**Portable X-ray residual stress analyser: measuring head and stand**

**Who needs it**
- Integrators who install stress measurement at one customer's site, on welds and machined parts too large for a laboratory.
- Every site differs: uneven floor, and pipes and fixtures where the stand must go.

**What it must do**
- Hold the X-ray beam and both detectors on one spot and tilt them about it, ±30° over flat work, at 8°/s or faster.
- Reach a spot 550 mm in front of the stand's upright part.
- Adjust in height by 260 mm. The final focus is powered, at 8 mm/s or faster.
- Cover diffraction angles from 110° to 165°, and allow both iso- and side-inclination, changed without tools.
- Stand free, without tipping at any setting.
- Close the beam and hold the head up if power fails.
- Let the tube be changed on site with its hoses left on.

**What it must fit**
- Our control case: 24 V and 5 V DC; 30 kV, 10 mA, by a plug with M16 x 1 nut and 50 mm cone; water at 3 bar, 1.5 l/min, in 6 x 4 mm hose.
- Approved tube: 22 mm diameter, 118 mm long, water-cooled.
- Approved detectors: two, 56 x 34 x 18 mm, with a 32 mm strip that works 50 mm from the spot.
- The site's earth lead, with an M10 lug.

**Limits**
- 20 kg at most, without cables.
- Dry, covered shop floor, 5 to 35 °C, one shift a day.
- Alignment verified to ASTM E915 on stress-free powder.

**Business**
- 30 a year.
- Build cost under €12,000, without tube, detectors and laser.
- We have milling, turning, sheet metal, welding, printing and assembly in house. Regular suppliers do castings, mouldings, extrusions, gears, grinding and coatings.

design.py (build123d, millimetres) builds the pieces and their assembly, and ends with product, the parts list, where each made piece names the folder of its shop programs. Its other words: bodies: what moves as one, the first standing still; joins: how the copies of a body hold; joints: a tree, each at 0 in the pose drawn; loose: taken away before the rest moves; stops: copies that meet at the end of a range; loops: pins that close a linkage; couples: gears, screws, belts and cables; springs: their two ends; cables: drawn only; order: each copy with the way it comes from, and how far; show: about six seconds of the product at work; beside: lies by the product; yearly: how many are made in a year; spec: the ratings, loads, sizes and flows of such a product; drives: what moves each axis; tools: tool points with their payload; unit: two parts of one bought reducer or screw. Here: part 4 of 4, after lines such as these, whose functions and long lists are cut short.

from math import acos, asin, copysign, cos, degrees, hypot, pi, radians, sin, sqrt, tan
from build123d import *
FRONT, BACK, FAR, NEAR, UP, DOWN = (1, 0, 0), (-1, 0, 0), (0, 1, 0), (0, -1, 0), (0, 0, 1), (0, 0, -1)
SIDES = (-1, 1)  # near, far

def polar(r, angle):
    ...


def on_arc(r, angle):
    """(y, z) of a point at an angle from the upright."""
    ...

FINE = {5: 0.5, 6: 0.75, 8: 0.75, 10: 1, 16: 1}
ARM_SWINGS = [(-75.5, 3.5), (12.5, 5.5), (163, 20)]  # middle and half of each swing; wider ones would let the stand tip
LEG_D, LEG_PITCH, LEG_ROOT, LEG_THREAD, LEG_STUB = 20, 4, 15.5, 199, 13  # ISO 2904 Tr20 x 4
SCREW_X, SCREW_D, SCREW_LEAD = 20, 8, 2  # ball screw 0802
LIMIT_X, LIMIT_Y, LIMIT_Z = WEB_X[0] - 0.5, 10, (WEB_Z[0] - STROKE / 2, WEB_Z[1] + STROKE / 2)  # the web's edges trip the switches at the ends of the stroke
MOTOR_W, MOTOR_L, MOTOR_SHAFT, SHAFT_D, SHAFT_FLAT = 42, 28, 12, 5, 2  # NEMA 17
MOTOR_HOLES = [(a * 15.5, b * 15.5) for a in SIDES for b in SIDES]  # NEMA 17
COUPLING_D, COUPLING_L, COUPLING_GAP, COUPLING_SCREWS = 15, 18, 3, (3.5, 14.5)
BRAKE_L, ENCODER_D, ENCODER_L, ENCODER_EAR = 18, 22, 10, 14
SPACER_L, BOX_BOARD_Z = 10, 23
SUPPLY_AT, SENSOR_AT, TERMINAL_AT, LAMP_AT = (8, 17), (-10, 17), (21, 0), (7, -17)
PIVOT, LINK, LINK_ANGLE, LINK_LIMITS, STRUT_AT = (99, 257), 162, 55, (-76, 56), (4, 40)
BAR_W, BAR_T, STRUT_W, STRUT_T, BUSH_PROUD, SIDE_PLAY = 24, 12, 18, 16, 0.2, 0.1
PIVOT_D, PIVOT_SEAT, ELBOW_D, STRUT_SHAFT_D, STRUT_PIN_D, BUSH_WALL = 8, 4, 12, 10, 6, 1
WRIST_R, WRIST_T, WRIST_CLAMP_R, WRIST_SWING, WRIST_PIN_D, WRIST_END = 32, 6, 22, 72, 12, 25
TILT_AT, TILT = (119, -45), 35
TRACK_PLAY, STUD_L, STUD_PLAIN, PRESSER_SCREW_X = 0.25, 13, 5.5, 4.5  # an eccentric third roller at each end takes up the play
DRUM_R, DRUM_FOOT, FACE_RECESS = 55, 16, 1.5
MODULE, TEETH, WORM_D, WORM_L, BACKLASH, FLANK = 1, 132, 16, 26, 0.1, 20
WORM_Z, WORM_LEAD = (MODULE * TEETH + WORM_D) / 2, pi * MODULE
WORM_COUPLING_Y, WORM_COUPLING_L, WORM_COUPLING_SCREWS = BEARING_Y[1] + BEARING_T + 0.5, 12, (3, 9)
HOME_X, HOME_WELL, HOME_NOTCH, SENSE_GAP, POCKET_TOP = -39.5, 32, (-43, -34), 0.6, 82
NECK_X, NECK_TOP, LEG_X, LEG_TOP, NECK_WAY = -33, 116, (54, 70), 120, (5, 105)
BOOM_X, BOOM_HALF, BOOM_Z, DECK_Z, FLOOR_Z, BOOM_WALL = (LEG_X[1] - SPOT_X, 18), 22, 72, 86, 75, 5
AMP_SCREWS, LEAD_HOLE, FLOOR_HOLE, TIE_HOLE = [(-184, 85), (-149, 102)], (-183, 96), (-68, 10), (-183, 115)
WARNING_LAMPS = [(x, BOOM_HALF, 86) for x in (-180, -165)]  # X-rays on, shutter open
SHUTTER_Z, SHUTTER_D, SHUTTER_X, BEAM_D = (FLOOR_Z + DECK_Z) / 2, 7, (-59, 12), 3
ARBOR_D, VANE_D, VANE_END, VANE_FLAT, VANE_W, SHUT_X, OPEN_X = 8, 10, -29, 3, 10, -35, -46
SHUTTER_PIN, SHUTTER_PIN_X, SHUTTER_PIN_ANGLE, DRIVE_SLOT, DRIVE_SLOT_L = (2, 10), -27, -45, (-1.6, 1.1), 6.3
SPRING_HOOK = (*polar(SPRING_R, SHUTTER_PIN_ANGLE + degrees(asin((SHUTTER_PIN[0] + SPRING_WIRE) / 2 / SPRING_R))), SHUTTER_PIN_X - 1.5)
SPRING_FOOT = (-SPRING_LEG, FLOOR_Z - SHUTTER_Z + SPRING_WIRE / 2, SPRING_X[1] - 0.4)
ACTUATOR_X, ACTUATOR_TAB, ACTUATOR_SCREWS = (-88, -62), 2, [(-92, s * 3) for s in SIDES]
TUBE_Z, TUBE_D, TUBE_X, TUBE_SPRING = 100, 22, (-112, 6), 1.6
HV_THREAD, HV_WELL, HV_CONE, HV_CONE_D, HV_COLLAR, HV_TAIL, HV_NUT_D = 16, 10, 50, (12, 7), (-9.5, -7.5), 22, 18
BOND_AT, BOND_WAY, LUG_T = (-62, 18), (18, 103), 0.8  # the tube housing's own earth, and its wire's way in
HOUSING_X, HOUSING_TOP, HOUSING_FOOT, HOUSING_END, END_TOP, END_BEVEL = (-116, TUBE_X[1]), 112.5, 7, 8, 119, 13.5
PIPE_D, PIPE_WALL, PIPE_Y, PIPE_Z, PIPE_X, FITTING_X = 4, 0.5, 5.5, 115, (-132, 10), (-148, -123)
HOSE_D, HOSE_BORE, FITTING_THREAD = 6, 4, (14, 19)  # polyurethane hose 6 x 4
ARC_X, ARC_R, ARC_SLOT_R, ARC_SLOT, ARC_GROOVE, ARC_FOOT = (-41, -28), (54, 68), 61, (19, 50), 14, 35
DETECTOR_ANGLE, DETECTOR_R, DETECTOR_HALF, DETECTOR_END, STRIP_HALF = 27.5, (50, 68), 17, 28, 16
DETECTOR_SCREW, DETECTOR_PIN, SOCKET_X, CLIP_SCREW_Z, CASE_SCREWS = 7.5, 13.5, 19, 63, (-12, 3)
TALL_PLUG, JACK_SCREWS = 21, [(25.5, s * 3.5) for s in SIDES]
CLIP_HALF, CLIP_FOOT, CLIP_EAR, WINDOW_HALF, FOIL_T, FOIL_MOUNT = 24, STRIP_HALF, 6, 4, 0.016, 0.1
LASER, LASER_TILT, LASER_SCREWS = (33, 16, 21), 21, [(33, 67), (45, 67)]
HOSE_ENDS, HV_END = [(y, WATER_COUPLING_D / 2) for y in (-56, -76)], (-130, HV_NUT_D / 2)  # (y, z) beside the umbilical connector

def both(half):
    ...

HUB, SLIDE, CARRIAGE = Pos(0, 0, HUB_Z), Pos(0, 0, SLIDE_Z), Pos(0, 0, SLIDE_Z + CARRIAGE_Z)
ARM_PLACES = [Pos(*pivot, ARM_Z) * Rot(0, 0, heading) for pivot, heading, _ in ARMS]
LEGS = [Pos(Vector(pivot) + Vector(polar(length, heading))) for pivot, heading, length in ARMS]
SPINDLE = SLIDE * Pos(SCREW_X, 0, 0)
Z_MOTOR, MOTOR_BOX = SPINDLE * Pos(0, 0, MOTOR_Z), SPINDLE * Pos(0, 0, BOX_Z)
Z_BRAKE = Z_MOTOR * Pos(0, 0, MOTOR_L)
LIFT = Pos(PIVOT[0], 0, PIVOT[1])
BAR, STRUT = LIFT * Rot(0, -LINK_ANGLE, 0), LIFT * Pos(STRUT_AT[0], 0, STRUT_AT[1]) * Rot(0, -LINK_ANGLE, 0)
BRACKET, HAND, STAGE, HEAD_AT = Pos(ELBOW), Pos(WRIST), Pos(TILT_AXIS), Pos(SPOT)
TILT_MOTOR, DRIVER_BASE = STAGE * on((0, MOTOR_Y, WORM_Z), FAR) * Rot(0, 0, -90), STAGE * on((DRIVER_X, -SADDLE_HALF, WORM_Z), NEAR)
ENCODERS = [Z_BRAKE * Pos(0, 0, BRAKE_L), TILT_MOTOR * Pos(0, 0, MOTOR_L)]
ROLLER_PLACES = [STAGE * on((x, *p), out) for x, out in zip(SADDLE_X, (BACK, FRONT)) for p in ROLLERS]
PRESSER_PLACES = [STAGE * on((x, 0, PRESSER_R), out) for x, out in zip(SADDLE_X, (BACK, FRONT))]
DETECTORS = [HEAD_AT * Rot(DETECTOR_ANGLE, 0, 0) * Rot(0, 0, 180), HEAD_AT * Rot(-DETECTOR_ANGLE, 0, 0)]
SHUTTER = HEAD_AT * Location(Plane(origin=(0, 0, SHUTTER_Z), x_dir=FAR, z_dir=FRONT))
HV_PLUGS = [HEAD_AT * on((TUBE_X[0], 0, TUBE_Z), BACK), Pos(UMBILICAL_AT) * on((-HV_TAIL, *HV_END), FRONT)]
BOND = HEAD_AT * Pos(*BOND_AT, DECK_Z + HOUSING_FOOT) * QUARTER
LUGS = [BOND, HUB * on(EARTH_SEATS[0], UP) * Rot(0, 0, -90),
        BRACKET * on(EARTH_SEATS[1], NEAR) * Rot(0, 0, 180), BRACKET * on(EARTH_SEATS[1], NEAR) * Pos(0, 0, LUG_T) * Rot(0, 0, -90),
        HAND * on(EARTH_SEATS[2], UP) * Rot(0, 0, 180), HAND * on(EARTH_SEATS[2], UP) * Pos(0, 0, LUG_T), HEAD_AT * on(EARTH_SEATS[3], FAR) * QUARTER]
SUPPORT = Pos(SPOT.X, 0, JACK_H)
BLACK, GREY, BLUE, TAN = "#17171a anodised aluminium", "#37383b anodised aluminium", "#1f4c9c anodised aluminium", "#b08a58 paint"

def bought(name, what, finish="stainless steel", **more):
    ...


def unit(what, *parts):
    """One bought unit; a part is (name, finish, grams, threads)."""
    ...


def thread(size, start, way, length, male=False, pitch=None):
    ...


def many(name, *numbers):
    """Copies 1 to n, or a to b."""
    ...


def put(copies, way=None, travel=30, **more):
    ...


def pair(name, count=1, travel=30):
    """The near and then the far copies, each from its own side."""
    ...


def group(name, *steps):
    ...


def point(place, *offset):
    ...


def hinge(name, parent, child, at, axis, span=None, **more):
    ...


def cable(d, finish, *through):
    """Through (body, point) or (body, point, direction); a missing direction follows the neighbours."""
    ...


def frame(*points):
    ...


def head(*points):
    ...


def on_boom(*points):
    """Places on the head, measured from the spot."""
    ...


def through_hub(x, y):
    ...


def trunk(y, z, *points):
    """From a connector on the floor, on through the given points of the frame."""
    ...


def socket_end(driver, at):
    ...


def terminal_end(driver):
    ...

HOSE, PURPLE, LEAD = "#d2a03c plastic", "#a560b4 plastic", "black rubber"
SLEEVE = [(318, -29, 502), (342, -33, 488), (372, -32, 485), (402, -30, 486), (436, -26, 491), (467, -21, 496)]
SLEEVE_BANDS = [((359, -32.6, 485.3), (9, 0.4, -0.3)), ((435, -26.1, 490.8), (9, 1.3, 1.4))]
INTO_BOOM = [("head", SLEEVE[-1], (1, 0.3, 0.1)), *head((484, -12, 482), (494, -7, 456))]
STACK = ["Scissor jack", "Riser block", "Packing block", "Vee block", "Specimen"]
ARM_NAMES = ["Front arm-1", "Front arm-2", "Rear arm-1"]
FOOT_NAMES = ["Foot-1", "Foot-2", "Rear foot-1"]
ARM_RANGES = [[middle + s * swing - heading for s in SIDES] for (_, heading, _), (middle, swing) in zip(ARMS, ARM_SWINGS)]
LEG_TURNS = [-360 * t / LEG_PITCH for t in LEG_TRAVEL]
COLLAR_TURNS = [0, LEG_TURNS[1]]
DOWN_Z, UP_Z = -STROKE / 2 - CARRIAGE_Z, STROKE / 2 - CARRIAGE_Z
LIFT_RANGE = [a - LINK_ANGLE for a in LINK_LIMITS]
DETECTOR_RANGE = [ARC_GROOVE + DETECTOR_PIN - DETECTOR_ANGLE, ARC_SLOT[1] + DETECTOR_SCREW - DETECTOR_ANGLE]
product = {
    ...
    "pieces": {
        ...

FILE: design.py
        **unit("flanged ball bearing F696ZZ 6 x 15 x 5", ("Top bearing inner", "steel", 1.2, []), ("Top bearing outer", "steel", 3.2, [])),
        **unit("stepper motor NEMA 17 x 28, double shaft, 24 V 1 A 0.22 N m", ("Z rotor", "steel", 55, []),
               ("Z stator", "black paint", 145, [t for p in MOTOR_HOLES for t in (thread(3, (*p, 0), UP, 5), thread(3, (*p, MOTOR_L), DOWN, 7))])),
        **unit("stepper motor NEMA 17 x 28 with through bolts, double shaft, 24 V 1 A 0.22 N m", ("Tilt rotor", "steel", 50, []),
               ("Tilt stator", "black paint", 145, [thread(2.5, (s * ENCODER_EAR, 0, MOTOR_L), DOWN, 5) for s in SIDES])),
        **unit("spring-applied brake 42 mm, 24 V 4 W 0.25 N m", ("Brake disc", "steel", 12, []),
               ("Brake", "blackened steel", 150, [thread(2.5, (s * ENCODER_EAR, 0, BRAKE_L), DOWN, 5) for s in SIDES])),
        **unit("optical kit encoder 22 mm with a push-on hub, 1000 lines, 5 V", ("Encoder", "black plastic", 5, []), ("Encoder disc", "aluminium", 2, [])),
        **unit("cam follower CF5, 13 x 9, stud M5", ("Roller stud", "steel", 5, [thread(5, (0, 0, -STUD_PLAIN), DOWN, STUD_L - STUD_PLAIN, True)]), ("Roller", "steel", 5, [])),
        **unit("eccentric cam follower CFH5, 13 x 9, throw 0.2", ("Presser stud", "steel", 5, []), ("Presser", "steel", 5, [])),
        # it only holds the shutter open, at a limited current; unpowered, it is turned back by about 5 N mm
        **unit("spur gear motor N20 on a foot, 50 : 1, 24 V 1 W, 3 mm shaft with a flat", ("Shutter drive", "steel", 11, []), ("Shutter shaft", "steel", 2, [])),
        **bought("Coupling", "flexible shaft coupling 15 x 18, bores 5", "aluminium", grams=7, threads=[thread(3, (COUPLING_D / 2, 0, z), BACK, 5.5) for z in COUPLING_SCREWS]),
        **bought("Worm coupling", "flexible shaft coupling 15 x 12, bores 5", "aluminium", grams=5, threads=[thread(3, (COUPLING_D / 2, 0, z), BACK, 5.5) for z in WORM_COUPLING_SCREWS]),
        **{name: {"bought": "inductive proximity switch M5 x 0.5, 1 mm on all metals, 24 V, with lead", "finish": "stainless steel", "grams": 4,
                  "threads": [thread(5, (0, 0, 0), UP, 20, True, FINE[5])]} for name in ("Limit switch", "Home switch", "Shutter switch")},
        **{name: {"bought": f"{colour} LED warning lamp M6 x 0.75, 24 V 20 mA, with lead", "finish": f"{shade} plastic", "grams": 3, "threads": [thread(6, (0, 0, 0), DOWN, 12, True, FINE[6])]}
           for name, colour, shade in (("X-ray lamp", "amber", "#f0a020"), ("Shutter lamp", "red", "#d02020"))},
        **bought("Board spacer", "hexagon spacer M3 x 10", "brass", grams=2, threads=[thread(3, (0, 0, 0), UP, SPACER_L)]),
        **bought("Supply socket", "JST PH socket and keyed plug, 7 poles, 2 A", "#ece8dc plastic", grams=1),
        **bought("Sensor socket", "JST PH socket and keyed plug, 6 poles, 2 A", "black plastic", grams=1),
        **bought("Terminal block", "terminal block 3.5 mm, 4 poles, 10 A", "#5fb98a plastic", grams=3),
        **bought("Lamp", "blue 3 mm indicator on a spacer, 3 V 5 mA", "#3050ff plastic", grams=0.3),
        **{name: {"bought": f"bronze plain bush {d} x {d + 2 * BUSH_WALL} x {length}", "finish": "bronze", "material": "phosphor bronze"} for name, d, length in
           (("Pivot bush", PIVOT_D, BAR_T), ("Elbow bush", ELBOW_D, BAR_T), ("Strut bush", STRUT_SHAFT_D, STRUT_T), ("Lug bush", STRUT_PIN_D, STRUT_T))},
        **bought("Laser amplifier", "amplifier of the laser displacement sensor, 24 V 1.5 W", "black plastic", grams=25,
                 threads=[thread(3, (x, BOOM_WALL - BOOM_HALF, z), FAR, 6) for x, z in AMP_SCREWS]),
        **bought("Laser sensor", "laser displacement sensor head, 55 to 85 mm, class 2", "#c4c5c6 paint", grams=35, threads=[thread(3, (x, LASER[1] / 2, z), NEAR, 7) for x, z in LASER_SCREWS]),
        **bought("X-ray tube", "metal-ceramic X-ray tube, water-cooled Cr target, 30 kV 10 mA", grams=190,
                 threads=[thread(HV_THREAD, (TUBE_X[0], 0, TUBE_Z), FRONT, HV_WELL, pitch=FINE[HV_THREAD])]),
        **unit("high-voltage plug, 30 kV, with a 50 mm cone and a free gland nut", ("HV plug", "black plastic", 14, []),
               ("HV nut", "black plastic", 16, [thread(HV_THREAD, (0, 0, HV_COLLAR[1]), UP, HV_WELL, True, FINE[HV_THREAD])])),
        **unit("brass solder union for 4 mm pipe, with barb and cap nut for 6 x 4 hose", ("Hose fitting", "nickel", 6, [thread(8, (0, 0, FITTING_THREAD[0]), UP, 5, True, FINE[8])]),
               ("Hose nut", "nickel", 3, [thread(8, (0, 0, FITTING_THREAD[0] + 1), UP, 6, pitch=FINE[8])])),
        **bought("Water coupling", "self-sealing quick coupling for 6 x 4 hose", "nickel", material="brass", grams=22),
        **bought("Detector", "silicon strip X-ray detector, 640 x 50 um, 24 V 2 W", BLACK, grams=90,
                 threads=[*(thread(3, (-DETECTOR_END, *on_arc(ARC_SLOT_R, s * DETECTOR_SCREW)), FRONT, 7) for s in SIDES),
                          *(thread(2, (0, s * DETECTOR_HALF, CLIP_SCREW_Z), (0, -s, 0), 5) for s in SIDES),
                          *(thread(3, (x, 0, DETECTOR_R[1]), DOWN, 5) for x in CASE_SCREWS), *(thread(2, (*p, DETECTOR_R[1]), DOWN, 5) for p in JACK_SCREWS)]),
        **bought("Near plug", "keyed angle plug of the detector cable, tall", "black plastic", grams=8),
        **bought("Far plug", "keyed angle plug of the detector cable, low", "black plastic", grams=5),
        **bought("Thumb screw", "brass thumb screw M3 x 18", "brass", material="brass", threads=[thread(3, (0, 0, 0), DOWN, 18, True)]),
        **bought("Filter foil", f"vanadium filter foil 14 x 32 x {FOIL_T}, with mounting tape along two edges", "steel", grams=0.06),
        **bought("Umbilical", "multipole connector to the control case: 24 V, earth and signals", GREY, grams=250),
        **bought("Specimen", "welded steel pipe, the specimen", "#808082 paint", prop=True, grams=640),
        **bought("Vee block", "V-block under the specimen", "#77787a paint", prop=True, grams=330),
        **bought("Packing block", "aluminium packing block under the specimen", "aluminium", prop=True, grams=1800),
        **bought("Riser block", "aluminium riser block under the specimen", "aluminium", prop=True, grams=1680),
        **bought("Scissor jack", "laboratory scissor jack under the specimen", "#96979a paint", prop=True, grams=3300),
    },
    "bodies": {
        "frame": [],
        **{f"arm {k}": [arm, *(f"{n}-{k}" for n in ("Arm pin", "Arm washer", "Arm screw", "Arm dowel", "Leg nut"))] for k, arm in enumerate(ARM_NAMES, 1)},
        **{f"leg {k}": [f"{n}-{k}" for n in ("Leg screw", "Star knob", "Knob pin", "Leg rod", "Foot washer", "Foot screw")] for k in (1, 2, 3)},
        **{f"collar {k}": [f"Leg collar-{k}"] for k in (1, 2, 3)},
        **{f"foot {k}": [name] for k, name in enumerate(FOOT_NAMES, 1)},
        "spindle": ["Ball screw-1", "Foot bearing inner-1", *many("Top bearing inner", 2), "Lock nut-1", "Coupling-1", *many("Coupling screw", 2), "Z rotor-1", "Brake disc-1", "Encoder disc-1"],
        "carriage": ["Z carriage-1", *many("Guide block", 2), *many("Guide screw", 8), "Ball nut-1", *many("Ball nut screw", 4), "Near cheek-1", "Far cheek-1", *many("Wing screw", 6),
                     "Cross block-1", *many("Cross screw", 6), *many("Pivot pin", 2), *many("Pivot screw", 2), "Strut shaft-1", *many("Strut spacer", 2)],
        "link": [c for n in ("Link bar", "Pivot bush", "Elbow bush", "Lift bolt", "Lift washer", "Lift nut") for c in many(n, 2)],
        "strut": ["Strut-1", "Strut bush-1", "Lug bush-1"],
        "bracket": ["Upper bracket-1", "Lug pin-1", "Handle-1", *many("Handle screw", 4), "Wrist bolt-1", "Wrist nut-1", *many("Earth lug", 3, 4), "Bond screw-3",
                    *(c for n in ("Elbow pin", "Elbow washer", "Elbow nut", "Wrist clamp washer") for c in many(n, 2))],
        "stage": ["Wrist block-1", "Wrist pin-1", *many("Wrist cheek screw", 4), "Rear plate-1", "Front plate-1", "Drum-1", *many("Drum screw", 8), *many("Drum dowel", 4),
                  "Worm sector-1", "Sector dowel-1", "Flank screw-1", *many("Earth lug", 5, 6), "Bond screw-4",
                  *(c for n in ("Wrist cheek", "Wrist washer", "Wrist pin screw", "Wrist block screw", "Wrist dowel", "Sector screw") for c in many(n, 2))],
        "head": [*(f"{n}-1" for n in ("Tilt carriage", "Home switch", "Home nut", "Worm cap", "Tilt stator", "Driver base", "Driver lid", "Boom bracket", "Boom", "Laser amplifier",
                                      "Warning plate", "Side strip", "Swivel post", "Shutter drive", "Tube housing", "X-ray tube", "HV plug", "Cooling cap", "Tube hood", "Stop pin",
                                      "Ring nut", "Spring washer", "Collimator", "Grommet", "Floor grommet", "Worm shim", "Tube spring", "Wire grommet", "Earth lug", "Bond screw",
                                      "HV nut", "Post dowel", "Shutter spring", "X-ray lamp", "Shutter lamp")),
                 *(f"{n}-2" for n in ("Encoder", "Driver board", "Supply socket", "Sensor socket", "Terminal block", "Lamp")), *many("Encoder screw", 3, 4), *many("Blanking screw", 3), "Earth lug-7", "Bond screw-5",
                 *(c for n in ("Worm bearing outer", "Worm cap screw", "Bracket dowel", "Boom dowel", "Amplifier screw", "Strip screw", "Shutter drive screw", "Housing dowel",
                               "Cooler screw", "Water pipe", "Hose fitting", "Hose nut", "Water plug", "Presser stud", "Presser screw", "Shutter switch", "Shutter switch nut") for c in many(n, 2)),
                 *(c for n in ("Roller stud", "Thrust pad", "Tilt motor screw", "Lid screw", "Bracket screw", "Boom screw", "Housing screw", "Hood screw", "Water seal") for c in many(n, 4))],
        "worm": ["Worm-1", *many("Worm bearing inner", 2), "Worm coupling-1", *many("Coupling screw", 3, 4), "Tilt rotor-1", "Encoder disc-2"],
        **{f"roller {k}": [f"Roller-{k}"] for k in (1, 2, 3, 4)},
        **{f"presser {k}": [f"Presser-{k}"] for k in (1, 2)},
        "work": [f"{n}-1" for n in STACK],
        "shutter": ["Shutter bar-1", "Shutter pin-1", "Shutter shaft-1"],
        "holder": ["Detector holder-1", "Detector arc-1", "Arc dowel-1", "Laser sensor-1", *many("Laser screw", 2), *many("Arc screw", 2)],
        **{f"detector {k}": [*plugged, *(f"{n}-{k}" for n in ("Detector", "Detector key", "Thumb screw", "Filter clip", "Filter foil", "Clip screw")),
                             *(c for n in ("Detector pin", "Case screw") for c in many(n, 2 * k - 1, 2 * k))]
           for k, plugged in ((1, ["Near plug-1", *many("Plug screw", 2)]), (2, ["Far plug-1"]))},
    },
    "joins": [
        *([f"{n}-{k + 1}", arm, "press"] for k, arm in enumerate(ARM_NAMES) for n in ("Leg nut", "Arm dowel")),
        *([f"Knob pin-{k}", f"Leg screw-{k}", "press"] for k in (1, 2, 3)),
        ["Foot bearing inner-1", "Ball screw-1", "press"],
        # hubs keyed on the shaft's flat and pushed on by hand
        ["Brake disc-1", "Z rotor-1", "press"], ["Encoder disc-1", "Z rotor-1", "press"], ["Encoder disc-2", "Tilt rotor-1", "press"],
        *([f"{n}-{k}", to.format(k), how] for k in (1, 2) for n, to, how in (
            ("Top bearing outer", "Top block-1", "press"), ("Worm bearing inner", "Worm-1", "press"), ("Pivot bush", "Link bar-{}", "press"), ("Elbow bush", "Link bar-{}", "press"),
            ("Supply socket", "Driver board-{}", "solder"), ("Sensor socket", "Driver board-{}", "solder"), ("Terminal block", "Driver board-{}", "solder"), ("Lamp", "Driver board-{}", "solder"),
            ("Wrist dowel", "Rear plate-1", "press"), ("Bracket dowel", "Boom bracket-1", "press"), ("Boom dowel", "Boom-1", "press"), ("Housing dowel", "Boom-1", "press"),
            ("Hub dowel", "Hub plate-1", "press"), ("Mount dowel", "Hub block-1", "press"), ("Water pipe", "Tube housing-1", "solder"), ("Hose fitting", "Water pipe-{}", "solder"),
            ("Filter foil", "Filter clip-{}", "glue"))),
        *([c, f"Detector-{k // 2 + 1}", "press"] for k, c in enumerate(many("Detector pin", 4))),
        *([f"Detector pin-{2 * k - 1}", f"Detector key-{k}", "press"] for k in (1, 2)),
        *([c, ("Rear plate-1", "Front plate-1")[k // 2], "press"] for k, c in enumerate(many("Drum dowel", 4))),
        *([c, "Tilt carriage-1", "press"] for c in many("Thrust pad", 4)),
        ["Strut bush-1", "Strut-1", "press"], ["Lug bush-1", "Strut-1", "press"], ["Lug pin-1", "Upper bracket-1", "press"],
        ["Sector dowel-1", "Drum-1", "press"], ["Post dowel-1", "Swivel post-1", "press"], ["Shutter pin-1", "Shutter bar-1", "press"], ["Stop pin-1", "Boom-1", "press"],
        *([f"{upper}-1", f"{lower}-1", "rests"] for lower, upper in zip(STACK, STACK[1:])),
        ["Arc dowel-1", "Detector holder-1", "press"], ["Wire grommet-1", "Tube housing-1", "press"], ["Warning plate-1", "Boom-1", "glue"],
        ["Far plug-1", "Detector-2", "press"],  # it holds by its own latch
        # thread locker on the threads that a turning piece could undo, and thread sealant on the water plugs
        *([f"Leg screw-{k}", f"Leg rod-{k}", "glue"] for k in (1, 2, 3)), *([c, "Wrist pin-1", "glue"] for c in many("Wrist pin screw", 2)),
        ["Lock nut-1", "Ball screw-1", "glue"], ["Ring nut-1", "Swivel post-1", "glue"], *([c, "Cooling cap-1", "glue"] for c in many("Water plug", 2)),
        *([c, "Tilt carriage-1", "glue"] for c in many("Roller stud", 4)), *([c, ("Coupling-1", "Worm coupling-1")[k // 2], "glue"] for k, c in enumerate(many("Coupling screw", 4))),
    ],
    "joints": [
        {"name": "z", "type": "slide", "on": "frame", "moves": "carriage", "at": point(CARRIAGE, SCREW_X, 0, 0), "axis": list(UP), "range": [DOWN_Z, UP_Z]},
        hinge("spindle", "frame", "spindle", point(SPINDLE), UP),
        hinge("lift", "carriage", "link", point(LIFT), NEAR, LIFT_RANGE, holds_by=["Lift washer-1", "Near cheek-1"]),
        hinge("strut", "carriage", "strut", point(STRUT), NEAR),
        hinge("elbow", "link", "bracket", point(BRACKET), NEAR, holds_by=["Elbow pin-1", "Link bar-1"]),  # clamped with the lift, so that the strut only guides
        hinge("wrist", "bracket", "stage", point(HAND), NEAR, both(WRIST_SWING), holds_by=["Wrist clamp washer-1", "Wrist cheek-1"], after={"z": 60}),  # raised off the specimen first
        hinge("tilt", "stage", "head", point(STAGE), FRONT, both(TILT)),
        hinge("worm", "head", "worm", point(STAGE, 0, 0, WORM_Z), NEAR),
        *(hinge(f"roller {k + 1}", "head", f"roller {k + 1}", point(p), FRONT) for k, p in enumerate(ROLLER_PLACES)),
        *(hinge(f"presser {k + 1}", "head", f"presser {k + 1}", point(p), FRONT) for k, p in enumerate(PRESSER_PLACES)),
        hinge("shutter", "head", "shutter", point(SHUTTER), FRONT, (0, 90)),
        hinge("method", "head", "holder", point(HEAD_AT), UP, (0, 90), holds_by=["Spring washer-1", "Detector holder-1"]),
        # each detector spans 35 degrees of 2 theta: 135 to 170 as it stands, 105 to 140 at the slot's outer end
        *(hinge(f"detector {k}", "holder", f"detector {k}", point(HEAD_AT), way, DETECTOR_RANGE, holds_by=[f"Thumb screw-{k}", "Detector arc-1"]) for k, way in ((1, FRONT), (2, BACK))),
        *(hinge(f"arm {k}", "frame", f"arm {k}", point(p), UP, span, holds_by=[arm, "Hub plate-1"]) for k, (arm, p, span) in enumerate(zip(ARM_NAMES, ARM_PLACES, ARM_RANGES), 1)),
        *({"name": f"{name} {k}", "type": "screw", "on": f"{parent} {k}", "moves": f"{name} {k}", "at": point(p), "axis": list(UP), "pitch": LEG_PITCH, "range": turns}
          for name, parent, turns in (("leg", "arm", LEG_TURNS), ("collar", "leg", COLLAR_TURNS)) for k, p in enumerate(LEGS, 1)),
        *(hinge(f"foot {k + 1}", f"leg {k + 1}", f"foot {k + 1}", point(p), UP) for k, p in enumerate(LEGS)),
        {"name": "work", "type": "slide", "on": "frame", "moves": "work", "at": point(SUPPORT), "axis": list(FRONT), "range": [0, 300], "loose": True},
    ],
    "loops": [{"between": ["strut", "bracket"], "at": point(STRUT, LINK, 0, 0), "axis": list(NEAR)}],
    "stops": [
        *({"joint": "lift", "at": a, "between": ["Lift bolt-1", "Near cheek-1"]} for a in LIFT_RANGE),
        *({"joint": "wrist", "at": a, "between": ["Wrist bolt-1", "Wrist cheek-1"]} for a in both(WRIST_SWING)),
        *({"joint": "method", "at": a, "between": ["Stop pin-1", "Detector holder-1"]} for a in (0, 90)),
        *({"joint": f"detector {k}", "at": a, "between": [f"{n}-{k}", "Detector arc-1"]} for k in (1, 2) for a, n in zip(DETECTOR_RANGE, ("Detector key", "Thumb screw"))),
        *({"joint": "shutter", "at": a, "between": ["Shutter pin-1", against]} for a, against in ((0, "Boom-1"), (90, "Tube housing-1"))),
        *({"joint": f"arm {k}", "at": a, "between": [f"Arm dowel-{k}", "Hub plate-1"]} for k, span in enumerate(ARM_RANGES, 1) for a in span),
        *({"joint": f"leg {k}", "at": a, "between": [f"{n}-{k}", f"Leg nut-{k}"]} for k in (1, 2, 3) for a, n in zip(LEG_TURNS, ("Star knob", "Leg collar"))),
        *({"joint": f"collar {k}", "at": a, "between": [f"Leg collar-{k}", f"{n}-{k}"]} for k in (1, 2, 3) for a, n in zip(COLLAR_TURNS, ("Leg rod", "Leg nut"))),
    ],
    "springs": [{"copy": "Shutter spring-1", "from": ["head", point(SHUTTER, *SPRING_FOOT)], "to": ["shutter", point(SHUTTER, *SPRING_HOOK)]}],
    "couples": [
        {"follows": "spindle", "drive": "z", "ratio": -360 / SCREW_LEAD, "between": ["Ball screw-1", "Ball nut-1"], "unit": True},
        {"follows": "worm", "drive": "tilt", "ratio": TEETH, "between": ["Worm-1", "Worm sector-1"]},
    ],
    "drives": [
        # 0.12 N m at 300 rpm and 0.22 N m at rest, through a 2 mm lead at 85 %
        {"joint": "z", "by": ["Z stator-1", "Z rotor-1"], "rated": 320, "peak": 580, "speed": 10, "brake": True},
        # 0.15 N m at 220 rpm and 0.22 N m at rest, through 132 : 1 at 35 %; the worm locks itself
        {"joint": "tilt", "by": ["Tilt stator-1", "Tilt rotor-1"], "rated": 6.9, "peak": 10, "speed": 10},
        {"joint": "shutter", "by": ["Shutter drive-1", "Shutter shaft-1"], "rated": 0.02, "peak": 0.05, "speed": 600},
    ],
    "tools": [{"on": "Collimator-1", "at": point(HEAD_AT), "payload_kg": 0}],
    # Supplies, all from the control case. Its key switch, stop button, barrier contact, flow switch (under 1 l/min in the return) and water thermostat (over 40 C)
    # drop a two-channel safety relay that cuts the high voltage and both 24 V rails: the motors stop, the brake sets and the shutter springs shut.
    # The relay also drops when the shutter's two switches disagree with the command, or when a warning lamp or the case's own beacon draws no current.
    #   30 kV 10 mA: X-ray tube, by the thick black cable, which runs unbroken to its own plug for the generator's well.
    #   Water, 3 bar 1.5 l/min: through the anode, which warms it by 3 K, by the two yellow hoses with couplings of their own. The rest comes through the umbilical connector.
    #   Earth: tube housing, by a 2.5 mm2 wire in a black sleeve under that cable; the M10 screw under the hub takes the site's own earth lead.
    #     A green 2.5 mm2 wire runs from a screw of its own on the hub to upper bracket, tilt stage and boom; the faces under its lugs are masked from the anodising.
    #   24 V 3 A, drives: Z driver board (black cable through the hub) and tilt driver board (grey cable); step, direction, enable, brake and limit lines run with it.
    #     Each board gives its stepper 1 A a phase at the terminal block (0.5 mm2). Its sensor socket feeds the Z brake (0.17 A) and the limit or home switches.
    #   24 V 1 A, head: shutter motor, shut and open switches, X-ray and shutter lamps (each on its own cores of the grey cable), laser amplifier (thin black cable),
    #     laser head (from the amplifier), detectors (purple cables).
    #   5 V 0.2 A: both encoders, on cores of the black and the grey cable.
    "cables": [
        # hoses, high voltage, detectors
        cable(HOSE_D, HOSE, *trunk(*HOSE_ENDS[0], (-464, 270, 80), (-155, 150, 214), (15, 130, 339), (110, 66, 420)), ("bracket", (211, -12, 503)), ("bracket", (284, -12, 546)),
              *head((376, -10, 533)), *on_boom((TIE_HOLE[0], -6, 127)), ("head", point(HEAD_AT, FITTING_X[0], -PIPE_Y, PIPE_Z), FRONT)),
        cable(HOSE_D, HOSE, *trunk(*HOSE_ENDS[1], (-460, 256, 58), (-149, 140, 218), (44, 133, 349), (131, 60, 425)), ("bracket", (210, -4, 499)), ("bracket", (323, 0, 546)),
              *head((404, 4, 528)), *on_boom((TIE_HOLE[0], 4, 130)), ("head", point(HEAD_AT, FITTING_X[0], PIPE_Y, PIPE_Z), FRONT)),
        cable(11, LEAD, *trunk(*HV_END, (-440, 205, 34), (-143, 135, 205), (22, 146, 330), (135, 74, 432)), ("bracket", (215, 7, 502)), ("bracket", (310, 9, 532)),
              *head((404, 0, 512)), *on_boom((TIE_HOLE[0], 0, 121)), ("head", point(HV_PLUGS[0], 0, 0, HV_TAIL), FRONT)),
        cable(7, PURPLE, *trunk(-34, 26, (-456, 274, 50), (-140, 124, 228), (51, 142, 347), (156, 56, 441)), ("bracket", (216, 18, 502)), ("bracket", (298, 19, 539)),
              *head((372, 12, 544), (465, -14, 515), (543, -31, 480)), ("holder", (599, -37, 455)), ("detector 1", point(DETECTORS[0], 9 - SOCKET_X, 0, 85), FRONT)),
        cable(7, PURPLE, *trunk(-10, 6, (-420, 255, 6), (-132, 150, 184), (52, 152, 347), (160, 68, 444)), ("bracket", (214, 27, 498)), ("bracket", (296, 28, 518)),
              *head((400, 30, 502), (520, 36, 464)), ("holder", (625, 35, 433)), ("detector 2", point(DETECTORS[1], SOCKET_X - 9, 0, 73), FRONT)),
        cable(3, LEAD, *trunk(-35, 9, (-462, 272, 32), (-145, 128, 199), (22, 139, 325), (135, 70, 425)), ("bracket", (215, 9, 494)), ("bracket", (310, 9, 524)),
              *head((404, 7, 506)), *on_boom((TIE_HOLE[0], 9, 118), (-145, 13.5, 111)),
              *(("head", point(HEAD_AT, HOUSING_X[0] + x, *BOND_WAY), FRONT) for x in (-2, HOUSING_END + 1)), ("head", point(BOND, 0, 11, 1.8), FRONT)),
        # the stand's earth wire, with slack for the movements
        cable(3, "green plastic", ("frame", point(LUGS[1], 0, 11, 1.8), FRONT), *frame((165, -95, 330), (195, -98, 240)), ("bracket", (218, -74, 225)), ("bracket", point(LUGS[2], 0, 11, 1.8), UP)),
        cable(3, "green plastic", ("bracket", point(LUGS[3], 0, 11, 1.8), FRONT), ("bracket", (255, -47, 404)), ("stage", (296, -30, 445)), ("stage", point(LUGS[4], 0, 11, 1.8), FAR)),
        cable(3, "green plastic", ("stage", point(LUGS[5], 0, 11, 1.8), FAR), ("stage", (284, 32, 476)), *head((320, 30, 496), (352, 26, 477), (430, 26, 474)),
              ("head", point(LUGS[6], 0, 11, 1.8), FRONT)),
        # the grey cable and its sleeved branches
        cable(7, "#b4b5b8 plastic", *trunk(8, 26, (-470, 295, 63), (-161, 162, 198), (34, 157, 344), (166, 36, 452)), ("bracket", (224, -21, 502)), ("bracket", (277, -25, 536)),
              ("head", SLEEVE[0], (1, -0.1, -1.3))),
        cable(7, LEAD, ("head", SLEEVE[0], (1, -0.1, -1.3)), *head(*SLEEVE[1:-1]), ("head", SLEEVE[-1], (1, 0.3, 0.1))),
        cable(3.5, LEAD, ("head", SLEEVE[1], (1, -1, -0.3)), *head((358, -42, 478), (376, -49, 473)), ("head", socket_end(1, SUPPLY_AT), DOWN)),
        cable(2, LEAD, ("head", point(ENCODERS[1], 0, ENCODER_D / 2, 5), FRONT), *head((409, 74, 456), (404, 40, 480), (402, 0, 486)), ("head", SLEEVE[3], NEAR)),
        *(cable(8.5, "#aab2c4 plastic", ("head", start, way), ("head", tuple(Vector(start) + Vector(way)), way)) for start, way in SLEEVE_BANDS),
        # shutter motor, its two switches, and the warning lamps
        cable(2.5, LEAD, *INTO_BOOM, *on_boom((-132, -2, 81)), ("head", point(HEAD_AT, ACTUATOR_X[0], -2, SHUTTER_Z + 2), FRONT)),
        *(cable(2, LEAD, ("head", point(HEAD_AT, x, VANE_D / 2 + SENSE_GAP + 23, SHUTTER_Z), FAR), *on_boom((x - 14, 37, z), (-110, 26, z), (-160, 26, z + 24), (-178, 14, z + 52)),
                ("head", SLEEVE[-1], (-1, -0.3, -0.1))) for x, z in ((SHUT_X, 85), (OPEN_X, 82))),
        *(cable(2, LEAD, *INTO_BOOM[:2], ("head", point(HEAD_AT, x + 2, -7, z + 14)), ("head", point(HEAD_AT, x, y - 12, z), FAR)) for x, y, z in WARNING_LAMPS),
        # tilt motor and home switch
        cable(2.5, LEAD, ("head", terminal_end(1), FRONT), *head((412, -50, 448), (402, -43, 465)),
              *(("head", point(STAGE, NECK_WAY[0], s * BOOM_HALF, NECK_WAY[1]), FAR) for s in SIDES), *head((390, 46, 469)), ("head", point(TILT_MOTOR, MOTOR_W / 2, 2, MOTOR_L / 2), DOWN)),
        cable(2, LEAD, ("head", point(STAGE, HOME_X, 0, DRUM_R + SENSE_GAP + 23), UP), *head((344, -2, 468), (346, -24, 478), (360, -46, 473)), ("head", socket_end(1, SENSOR_AT), DOWN)),
        # laser amplifier and laser head
        cable(4, LEAD, *trunk(2, 6, (-445, 272, 10), (-167, 160, 161), (65, 132, 345), (181, 28, 458)), ("bracket", (224, -4, 494)), ("bracket", (295, -14, 525)),
              *head((378, -20, 512), (448, -36, 484)), ("head", point(HEAD_AT, LEAD_HOLE[0], -BOOM_HALF, LEAD_HOLE[1]), FAR), ("head", point(HEAD_AT, -177, -13, 98), FRONT)),
        cable(2, LEAD, ("head", point(HEAD_AT, -145, -13, 84), FRONT), *on_boom((-126, 1, 82), (-102, 4, 83)), ("head", point(HEAD_AT, FLOOR_HOLE[0] - 8, FLOOR_HOLE[1], 84), FRONT),
              *(("head", point(HEAD_AT, *FLOOR_HOLE, z), DOWN) for z in (FLOOR_Z + 1.5, BOOM_Z - 1)), *on_boom((-58, 17, 62), (-42, 28, 68), (6, 28, 79)),
              ("holder", point(HEAD_AT, 31, LASER[1] / 2, 77), NEAR)),
        # Z drive: supply, motor, brake, encoder, limit switches
        cable(4, LEAD, *trunk(14, 6, (-450, 290, 30), (-165, 150, 185), (-40, 62, 270)), through_hub(2, 3), *frame((-7, 26, 372), (-10, 10, 404)), ("frame", socket_end(0, SUPPLY_AT), UP)),
        cable(2.5, LEAD, ("frame", terminal_end(0), FAR), *frame((-8, 35, 437), (2, 34, 420)), ("frame", point(Z_MOTOR, -8, MOTOR_W / 2, 5), NEAR)),
        cable(2, LEAD, ("frame", point(Z_BRAKE, -13, -MOTOR_W / 2, 9), (0, -0.4, -1)), ("frame", (7, -23.3, 436), DOWN), ("frame", (7, -23.3, 424), DOWN), *frame((0, -29, 414), (-9, -22, 413)),
              ("frame", socket_end(0, (SENSOR_AT[0] - 4, SENSOR_AT[1])), UP)),
        cable(2, LEAD, *trunk(20, 6, (-452, 296, 32), (-168, 156, 185), (-44, 66, 270)), through_hub(-3, 2), *frame((-14, 26, 374), (-23, -4, 408), (-4, -31, 410)),
              ("frame", (12, -23.3, 426), UP), ("frame", (13, -23.3, 453), UP), ("frame", point(ENCODERS[0], 0, -ENCODER_D / 2, 5), FAR)),
        cable(2, LEAD, ("frame", point(SLIDE, LIMIT_X - 23, LIMIT_Y, LIMIT_Z[1]), BACK), *frame((-24, 5, 383), (-17, -6, 404)), ("frame", socket_end(0, SENSOR_AT), UP)),
        cable(2, LEAD, ("frame", point(SLIDE, LIMIT_X - 23, LIMIT_Y, LIMIT_Z[0]), BACK), *frame((-24, 20, 207), (-16, 36, 262)), through_hub(0, -3), *frame((-11, 20, 376), (-12, -2, 404)),
              ("frame", socket_end(0, (SENSOR_AT[0] + 4, SENSOR_AT[1])), UP)),
        # the tie on the boom grips hoses, high-voltage cable and earth wire, and keeps their pull off fittings, plug and lug
        cable(1.5, LEAD, *(("head", point(HEAD_AT, TIE_HOLE[0], s * BOOM_HALF, TIE_HOLE[1]), FAR) for s in SIDES),
              *on_boom((-184, 25, 122), (-186, 5, 135), (-186, -9, 132), (-184, -25, 122)), ("head", point(HEAD_AT, TIE_HOLE[0], -BOOM_HALF, TIE_HOLE[1]), FAR)),
        # the one on the handle is a loose loop: the bundle slides through it as wrist and arm are set, and draws its slack from the floor
        cable(1.5, LEAD, ("bracket", (233, 0, 486), UP), *(("bracket", p) for p in ((228, -22, 497), (221, -24, 505), (210, -13, 507), (212, 8, 508), (212, 29, 502), (220, 26, 492), (213, 6, 482), (224, 2, 475))),
              ("bracket", (233, 0, 486), UP)),
    ],
    "order": [
        group("hub plate", put("Hub plate"), put(many("Hub dowel", 2), DOWN)),
        put("Hub block"), put(many("Mount dowel", 2), FRONT), put("@hub plate", UP), put(many("Hub screw", 3), UP), put("Earth washer", DOWN), put("Earth screw", DOWN),
        put("Earth lug-2", UP), put("Bond screw-2", UP),
        group("top block", put("Top block"), put(["Top bearing inner-1", "Top bearing outer-1"], DOWN), put(["Top bearing inner-2", "Top bearing outer-2"], UP)),
        group("spindle", put(["Ball screw", "Ball nut"]), put("Z carriage", UP, 190), put(many("Ball nut screw", 4), DOWN), put("@top block", UP, 40), put("Lock nut", UP),
              put(["Foot bearing inner", "Foot bearing outer"], DOWN), put("Bottom block", DOWN)),
        group("z motor", put(["Z stator", "Z rotor"]), put("Coupling", DOWN), put("Coupling screw-2", FRONT), put("Motor plate", DOWN), put(many("Z motor screw", 4), DOWN),
              put(["Brake", "Brake disc"], UP, 40), put(many("Brake screw", 4), UP), put(["Encoder", "Encoder disc"], UP), put(many("Encoder screw", 2), UP)),
        *(group(f"board {k}", put(f"Driver board-{k}"), *(put(f"{n}-{k}", way) for n in ("Supply socket", "Sensor socket", "Terminal block", "Lamp"))) for k, way in ((1, BACK), (2, NEAR))),
        group("z driver", put("@board 1"), put(many("Board spacer", 4), BACK), put(many("Board screw", 4), FRONT)),
        group("motor box", put("Motor box"), put("@z driver", path=[[2, 0, 0], [0, 0, -50]]), put(many("Spacer screw", 4), BACK)),
        group("slide", put("Slide base"), put(many("Rail", 2), FRONT), put(many("Rail screw", 18), FRONT), put(many("Guide block", 2), DOWN, 100), put("@spindle", FRONT, 40),
              put(many("Guide screw", 8), FRONT), put(many("End block screw", 4), BACK), *pair("Side screw", 2), put("@z motor", UP), put(many("Plate screw", 2), UP),
              put("Coupling screw-1", FRONT), put(many("Limit switch", 2), BACK), put(many("Limit nut", 2), BACK), put(many("Pillar", 4), UP, 70), put("@motor box", UP, 60), put(many("Box screw", 4), UP, 40)),
        put("@slide", FRONT, 200), put(many("Mount screw", 6), FRONT, 40), put("Slide cover", FRONT), put(many("Cover screw", 4), FRONT),
        *(group(f"side {k}", put(f"Link bar-{k}"), put(f"Pivot bush-{k}", way), put(f"Elbow bush-{k}", way), put(f"Lift bolt-{k}", inward, 40), put(cheek, way),
                put(f"Pivot pin-{k}", inward), put(f"Pivot screw-{k}", way), put(f"Lift washer-{k}", way), put(f"Lift nut-{k}", way))
          for k, cheek, way, inward in ((1, "Near cheek", NEAR, FAR), (2, "Far cheek", FAR, NEAR))),
        group("strut", put("Strut"), put("Strut bush", NEAR), put("Lug bush", NEAR), put("Strut shaft", NEAR, 60), *pair("Strut spacer", 1, 40)),
        group("yoke", put("@side 1"), put("Cross block", FAR), put(many("Cross screw", 3), NEAR), put("@strut", FAR)),
        put("@yoke", path=[[0, -8, 0], [200, 0, 0]]), put(many("Wing screw", 3), NEAR),
        put("@side 2", path=[[0, 8, 0], [200, 0, 0]]), put(many("Wing screw", 4, 6), FAR), put(many("Cross screw", 4, 6), FAR),
        *(step for k, (arm, (middle, _), leg) in enumerate(zip(ARM_NAMES, ARM_SWINGS, LEGS), 1) for step in (
            group(f"leg {k}", put(arm), put(f"Arm dowel-{k}", DOWN), put(f"Leg nut-{k}", UP, 50), put(f"Leg screw-{k}", DOWN, 100, lead=LEG_PITCH, at=point(leg)),
                  put(f"Star knob-{k}", UP), put(f"Knob pin-{k}", NEAR, 40), put(f"Leg collar-{k}", DOWN, 32, lead=LEG_PITCH, at=point(leg)),
                  put(f"Leg rod-{k}", DOWN), put(FOOT_NAMES[k - 1], DOWN), put(f"Foot washer-{k}", DOWN), put(f"Foot screw-{k}", DOWN)),
            put(f"@leg {k}", (*polar(1, middle), 0), 90), put(f"Arm pin-{k}", UP, 50), put(f"Arm washer-{k}", DOWN), put(f"Arm screw-{k}", DOWN))),
        put("Upper bracket", FRONT, 40), put("Lug pin", NEAR, 60),
        *(put(f"Elbow pin-{k}", path=[[0, -s * 33, 0], [20, 0, -50]]) for k, s in enumerate(SIDES, 1)), *pair("Elbow washer"), *pair("Elbow nut"),
        put("Handle", UP, 40), *pair("Handle screw", 2),
        group("worm", put("Worm"), put(["Worm bearing inner-1", "Worm bearing outer-1"], NEAR), put(["Worm bearing inner-2", "Worm bearing outer-2"], FAR),
              put("Worm coupling", FAR), put("Coupling screw-3", UP)),
        group("tilt carriage", put("Tilt carriage"), put("@worm", NEAR, 100), put("Worm shim", NEAR), put("Worm cap", NEAR), put("Driver base", NEAR), put(many("Worm cap screw", 2), NEAR),
              put(["Tilt stator", "Tilt rotor"], FAR), put(many("Tilt motor screw", 4), FAR, 50), put(["Encoder-2", "Encoder disc-2"], FAR), put(many("Encoder screw", 3, 4), FAR),
              put("Coupling screw-4", UP), put("@board 2", NEAR), put("Driver lid", NEAR), put(many("Lid screw", 4), NEAR), put("Home switch", UP, 50), put("Home nut", UP, 40),
              *(put([f"Roller stud-{k}", f"Roller-{k}"], way) for k, way in enumerate((BACK, BACK, FRONT, FRONT), 1)), put(many("Thrust pad", 2), BACK), put(many("Thrust pad", 3, 4), FRONT),
              *(put([f"Presser stud-{k}", f"Presser-{k}"], way) for k, way in ((1, BACK), (2, FRONT)))),
        group("rear plate", put("Rear plate"), put(many("Drum dowel", 2), FRONT), put(many("Wrist dowel", 2), BACK)),
        group("front plate", put("Front plate"), put(many("Drum dowel", 3, 4), BACK)),
        group("stage", put("Drum"), put("Sector dowel", UP), put("Flank screw", NEAR), put("Worm sector", UP), put(many("Sector screw", 2), DOWN), put("@tilt carriage", UP, 40),
              put("@rear plate", BACK), put(many("Drum screw", 4), BACK), put("@front plate", FRONT),
              put(many("Drum screw", 5, 8), FRONT), put(many("Presser screw", 2), UP, 40),
              put("Wrist block", BACK), put(many("Wrist block screw", 2), BACK, 40),
              put("Wrist cheek-2", FAR), put(many("Wrist cheek screw", 3, 4), FAR)),
        put("@stage", path=[[0, 5, 0], [60, 0, 0]]), put("Wrist pin", NEAR, 50), put("Wrist cheek-1", NEAR), put(many("Wrist cheek screw", 2), NEAR),

        *pair("Wrist washer"), *pair("Wrist pin screw"), *pair("Wrist clamp washer"), put("Wrist bolt", FAR, 60), put("Wrist nut", NEAR),
        put("Earth lug-3", NEAR), put("Earth lug-4", NEAR), put("Bond screw-3", NEAR), put("Earth lug-5", UP), put("Earth lug-6", UP), put("Bond screw-4", UP),
        group("cooler", put("Cooling cap"), put(many("Water plug", 2), DOWN)),
        *(group(f"detector {k}", put(f"Detector-{k}"), put(many("Detector pin", 2 * k - 1, 2 * k), BACK), put(f"Detector key-{k}", BACK), put(f"Filter clip-{k}", outward),
                put(f"Clip screw-{k}", outward), put(f"Filter foil-{k}", (0, *on_arc(-1, s * DETECTOR_ANGLE))), put(many("Case screw", 2 * k - 1, 2 * k), (0, *on_arc(1, s * DETECTOR_ANGLE))))
          for k, s in enumerate(SIDES, 1) for outward in [(0, *on_arc(1, s * (DETECTOR_ANGLE + 90)))]),
        group("holder", put("Detector holder"), put("Arc dowel", BACK), put("Detector arc", BACK), put(many("Arc screw", 2), BACK)),
        # all soldering is done before any seal, sealant or the tube goes in
        group("housing", put("Tube housing"), put(many("Water pipe", 2), FRONT, 145), *(put([f"Hose fitting-{k}", f"Hose nut-{k}"], BACK) for k in (1, 2)), put("Wire grommet", BACK),
              put("Tube spring", FRONT, 125), put("X-ray tube", FRONT, 125), put(many("Water seal", 4), FRONT), put("@cooler", FRONT), put(many("Cooler screw", 2), FRONT),
              put(["HV plug", "HV nut"], BACK, 90)),
        group("post", put("Swivel post"), put("Post dowel", DOWN)),
        group("shutter", put("Shutter bar"), put("Shutter pin", (0, *polar(1, SHUTTER_PIN_ANGLE))), put("Shutter spring", FRONT, 45)),
        group("boom bracket", put("Boom bracket"), put(many("Bracket dowel", 2), DOWN)),
        group("boom", put("Boom"), put(many("Boom dowel", 2), BACK), put("@boom bracket", BACK), put(many("Boom screw", 4), BACK), put("@post", UP, 40), put("Stop pin", DOWN),
              put("@shutter", path=[[-28, 0, 0], [0, 0, 30]]), put(["Shutter drive", "Shutter shaft"], path=[[-7, 0, 0], [0, 0, 30]]), put(many("Shutter drive screw", 2), UP),
              put(many("Shutter switch", 2), FAR), put(many("Shutter switch nut", 2), FAR), put(["X-ray lamp", "Shutter lamp"], FAR), put("Blanking screw", NEAR), put(many("Blanking screw", 2, 3), DOWN),
              put("Laser amplifier", UP, 45), put(many("Amplifier screw", 2), NEAR), put("Grommet", NEAR), put("Floor grommet", DOWN),
              put("Warning plate", NEAR), put("Side strip", NEAR), put(many("Strip screw", 2), NEAR),
              put(many("Housing dowel", 2), UP), put("@housing", UP), put(many("Housing screw", 4), UP), put("Earth lug", UP), put("Bond screw", UP),
              put("Earth lug-7", FAR), put("Bond screw-5", FAR),
              put("Tube hood", UP, 40), *pair("Hood screw", 2),
              put("@holder", DOWN), put("Spring washer", DOWN), put("Ring nut", DOWN), put("Collimator", DOWN), put("@detector 1", FRONT, 80), put("@detector 2", path=[[6, 0, 0], [0, 50, -26]]),
              put(many("Thumb screw", 2), BACK), put("Laser sensor", FRONT), put(many("Laser screw", 2), FAR),
              *(put(n, (0, *on_arc(1, s * DETECTOR_ANGLE)), 7) for n, s in zip(("Near plug", "Far plug"), SIDES)), put(many("Plug screw", 2), (0, *on_arc(1, -DETECTOR_ANGLE)))),
        put("@boom", UP, 60), put(many("Bracket screw", 4), UP), put("Umbilical", UP), put(["HV plug-2", "HV nut-2"], UP), put(many("Water coupling", 2), UP),
        put("Scissor jack", FRONT, 200), put("Riser block", FRONT, 150), put("Packing block", FRONT, 150), put("Vee block", FRONT, 100), put("Specimen", path=[[0, 0, 5], [180, 0, 0]]),
    ],
    "show": [
        {"move": {"z": 70}, "seconds": 0.8}, {"move": {"lift": -20, "wrist": 20}, "seconds": 0.8}, {"move": {"lift": 0, "wrist": 0}, "seconds": 0.8}, {"move": {"z": 0}, "seconds": 0.8},
        {"move": {"shutter": 90}, "seconds": 0.2}, {"move": {"tilt": TILT}, "seconds": 0.8}, {"move": {"tilt": -TILT}, "seconds": 1.4}, {"move": {"tilt": 0}, "seconds": 0.8},
        {"move": {"shutter": 0}, "seconds": 0.2}, {"move": {"method": 90}, "seconds": 0.6}, {"move": {"method": 0}, "seconds": 0.6},
    ],
    "beside": ["Umbilical-1", "HV plug-2", "HV nut-2", *many("Water coupling", 2)],
    "spec": {"grams": 19000, "volts": 24,
             "flows": [{"of": "water", "bar": 3, "bore": 3, **{port: point(HEAD_AT, FITTING_X[0] + 1, s * PIPE_Y, PIPE_Z) for port, s in zip(("in", "out"), SIDES)}}]},
}
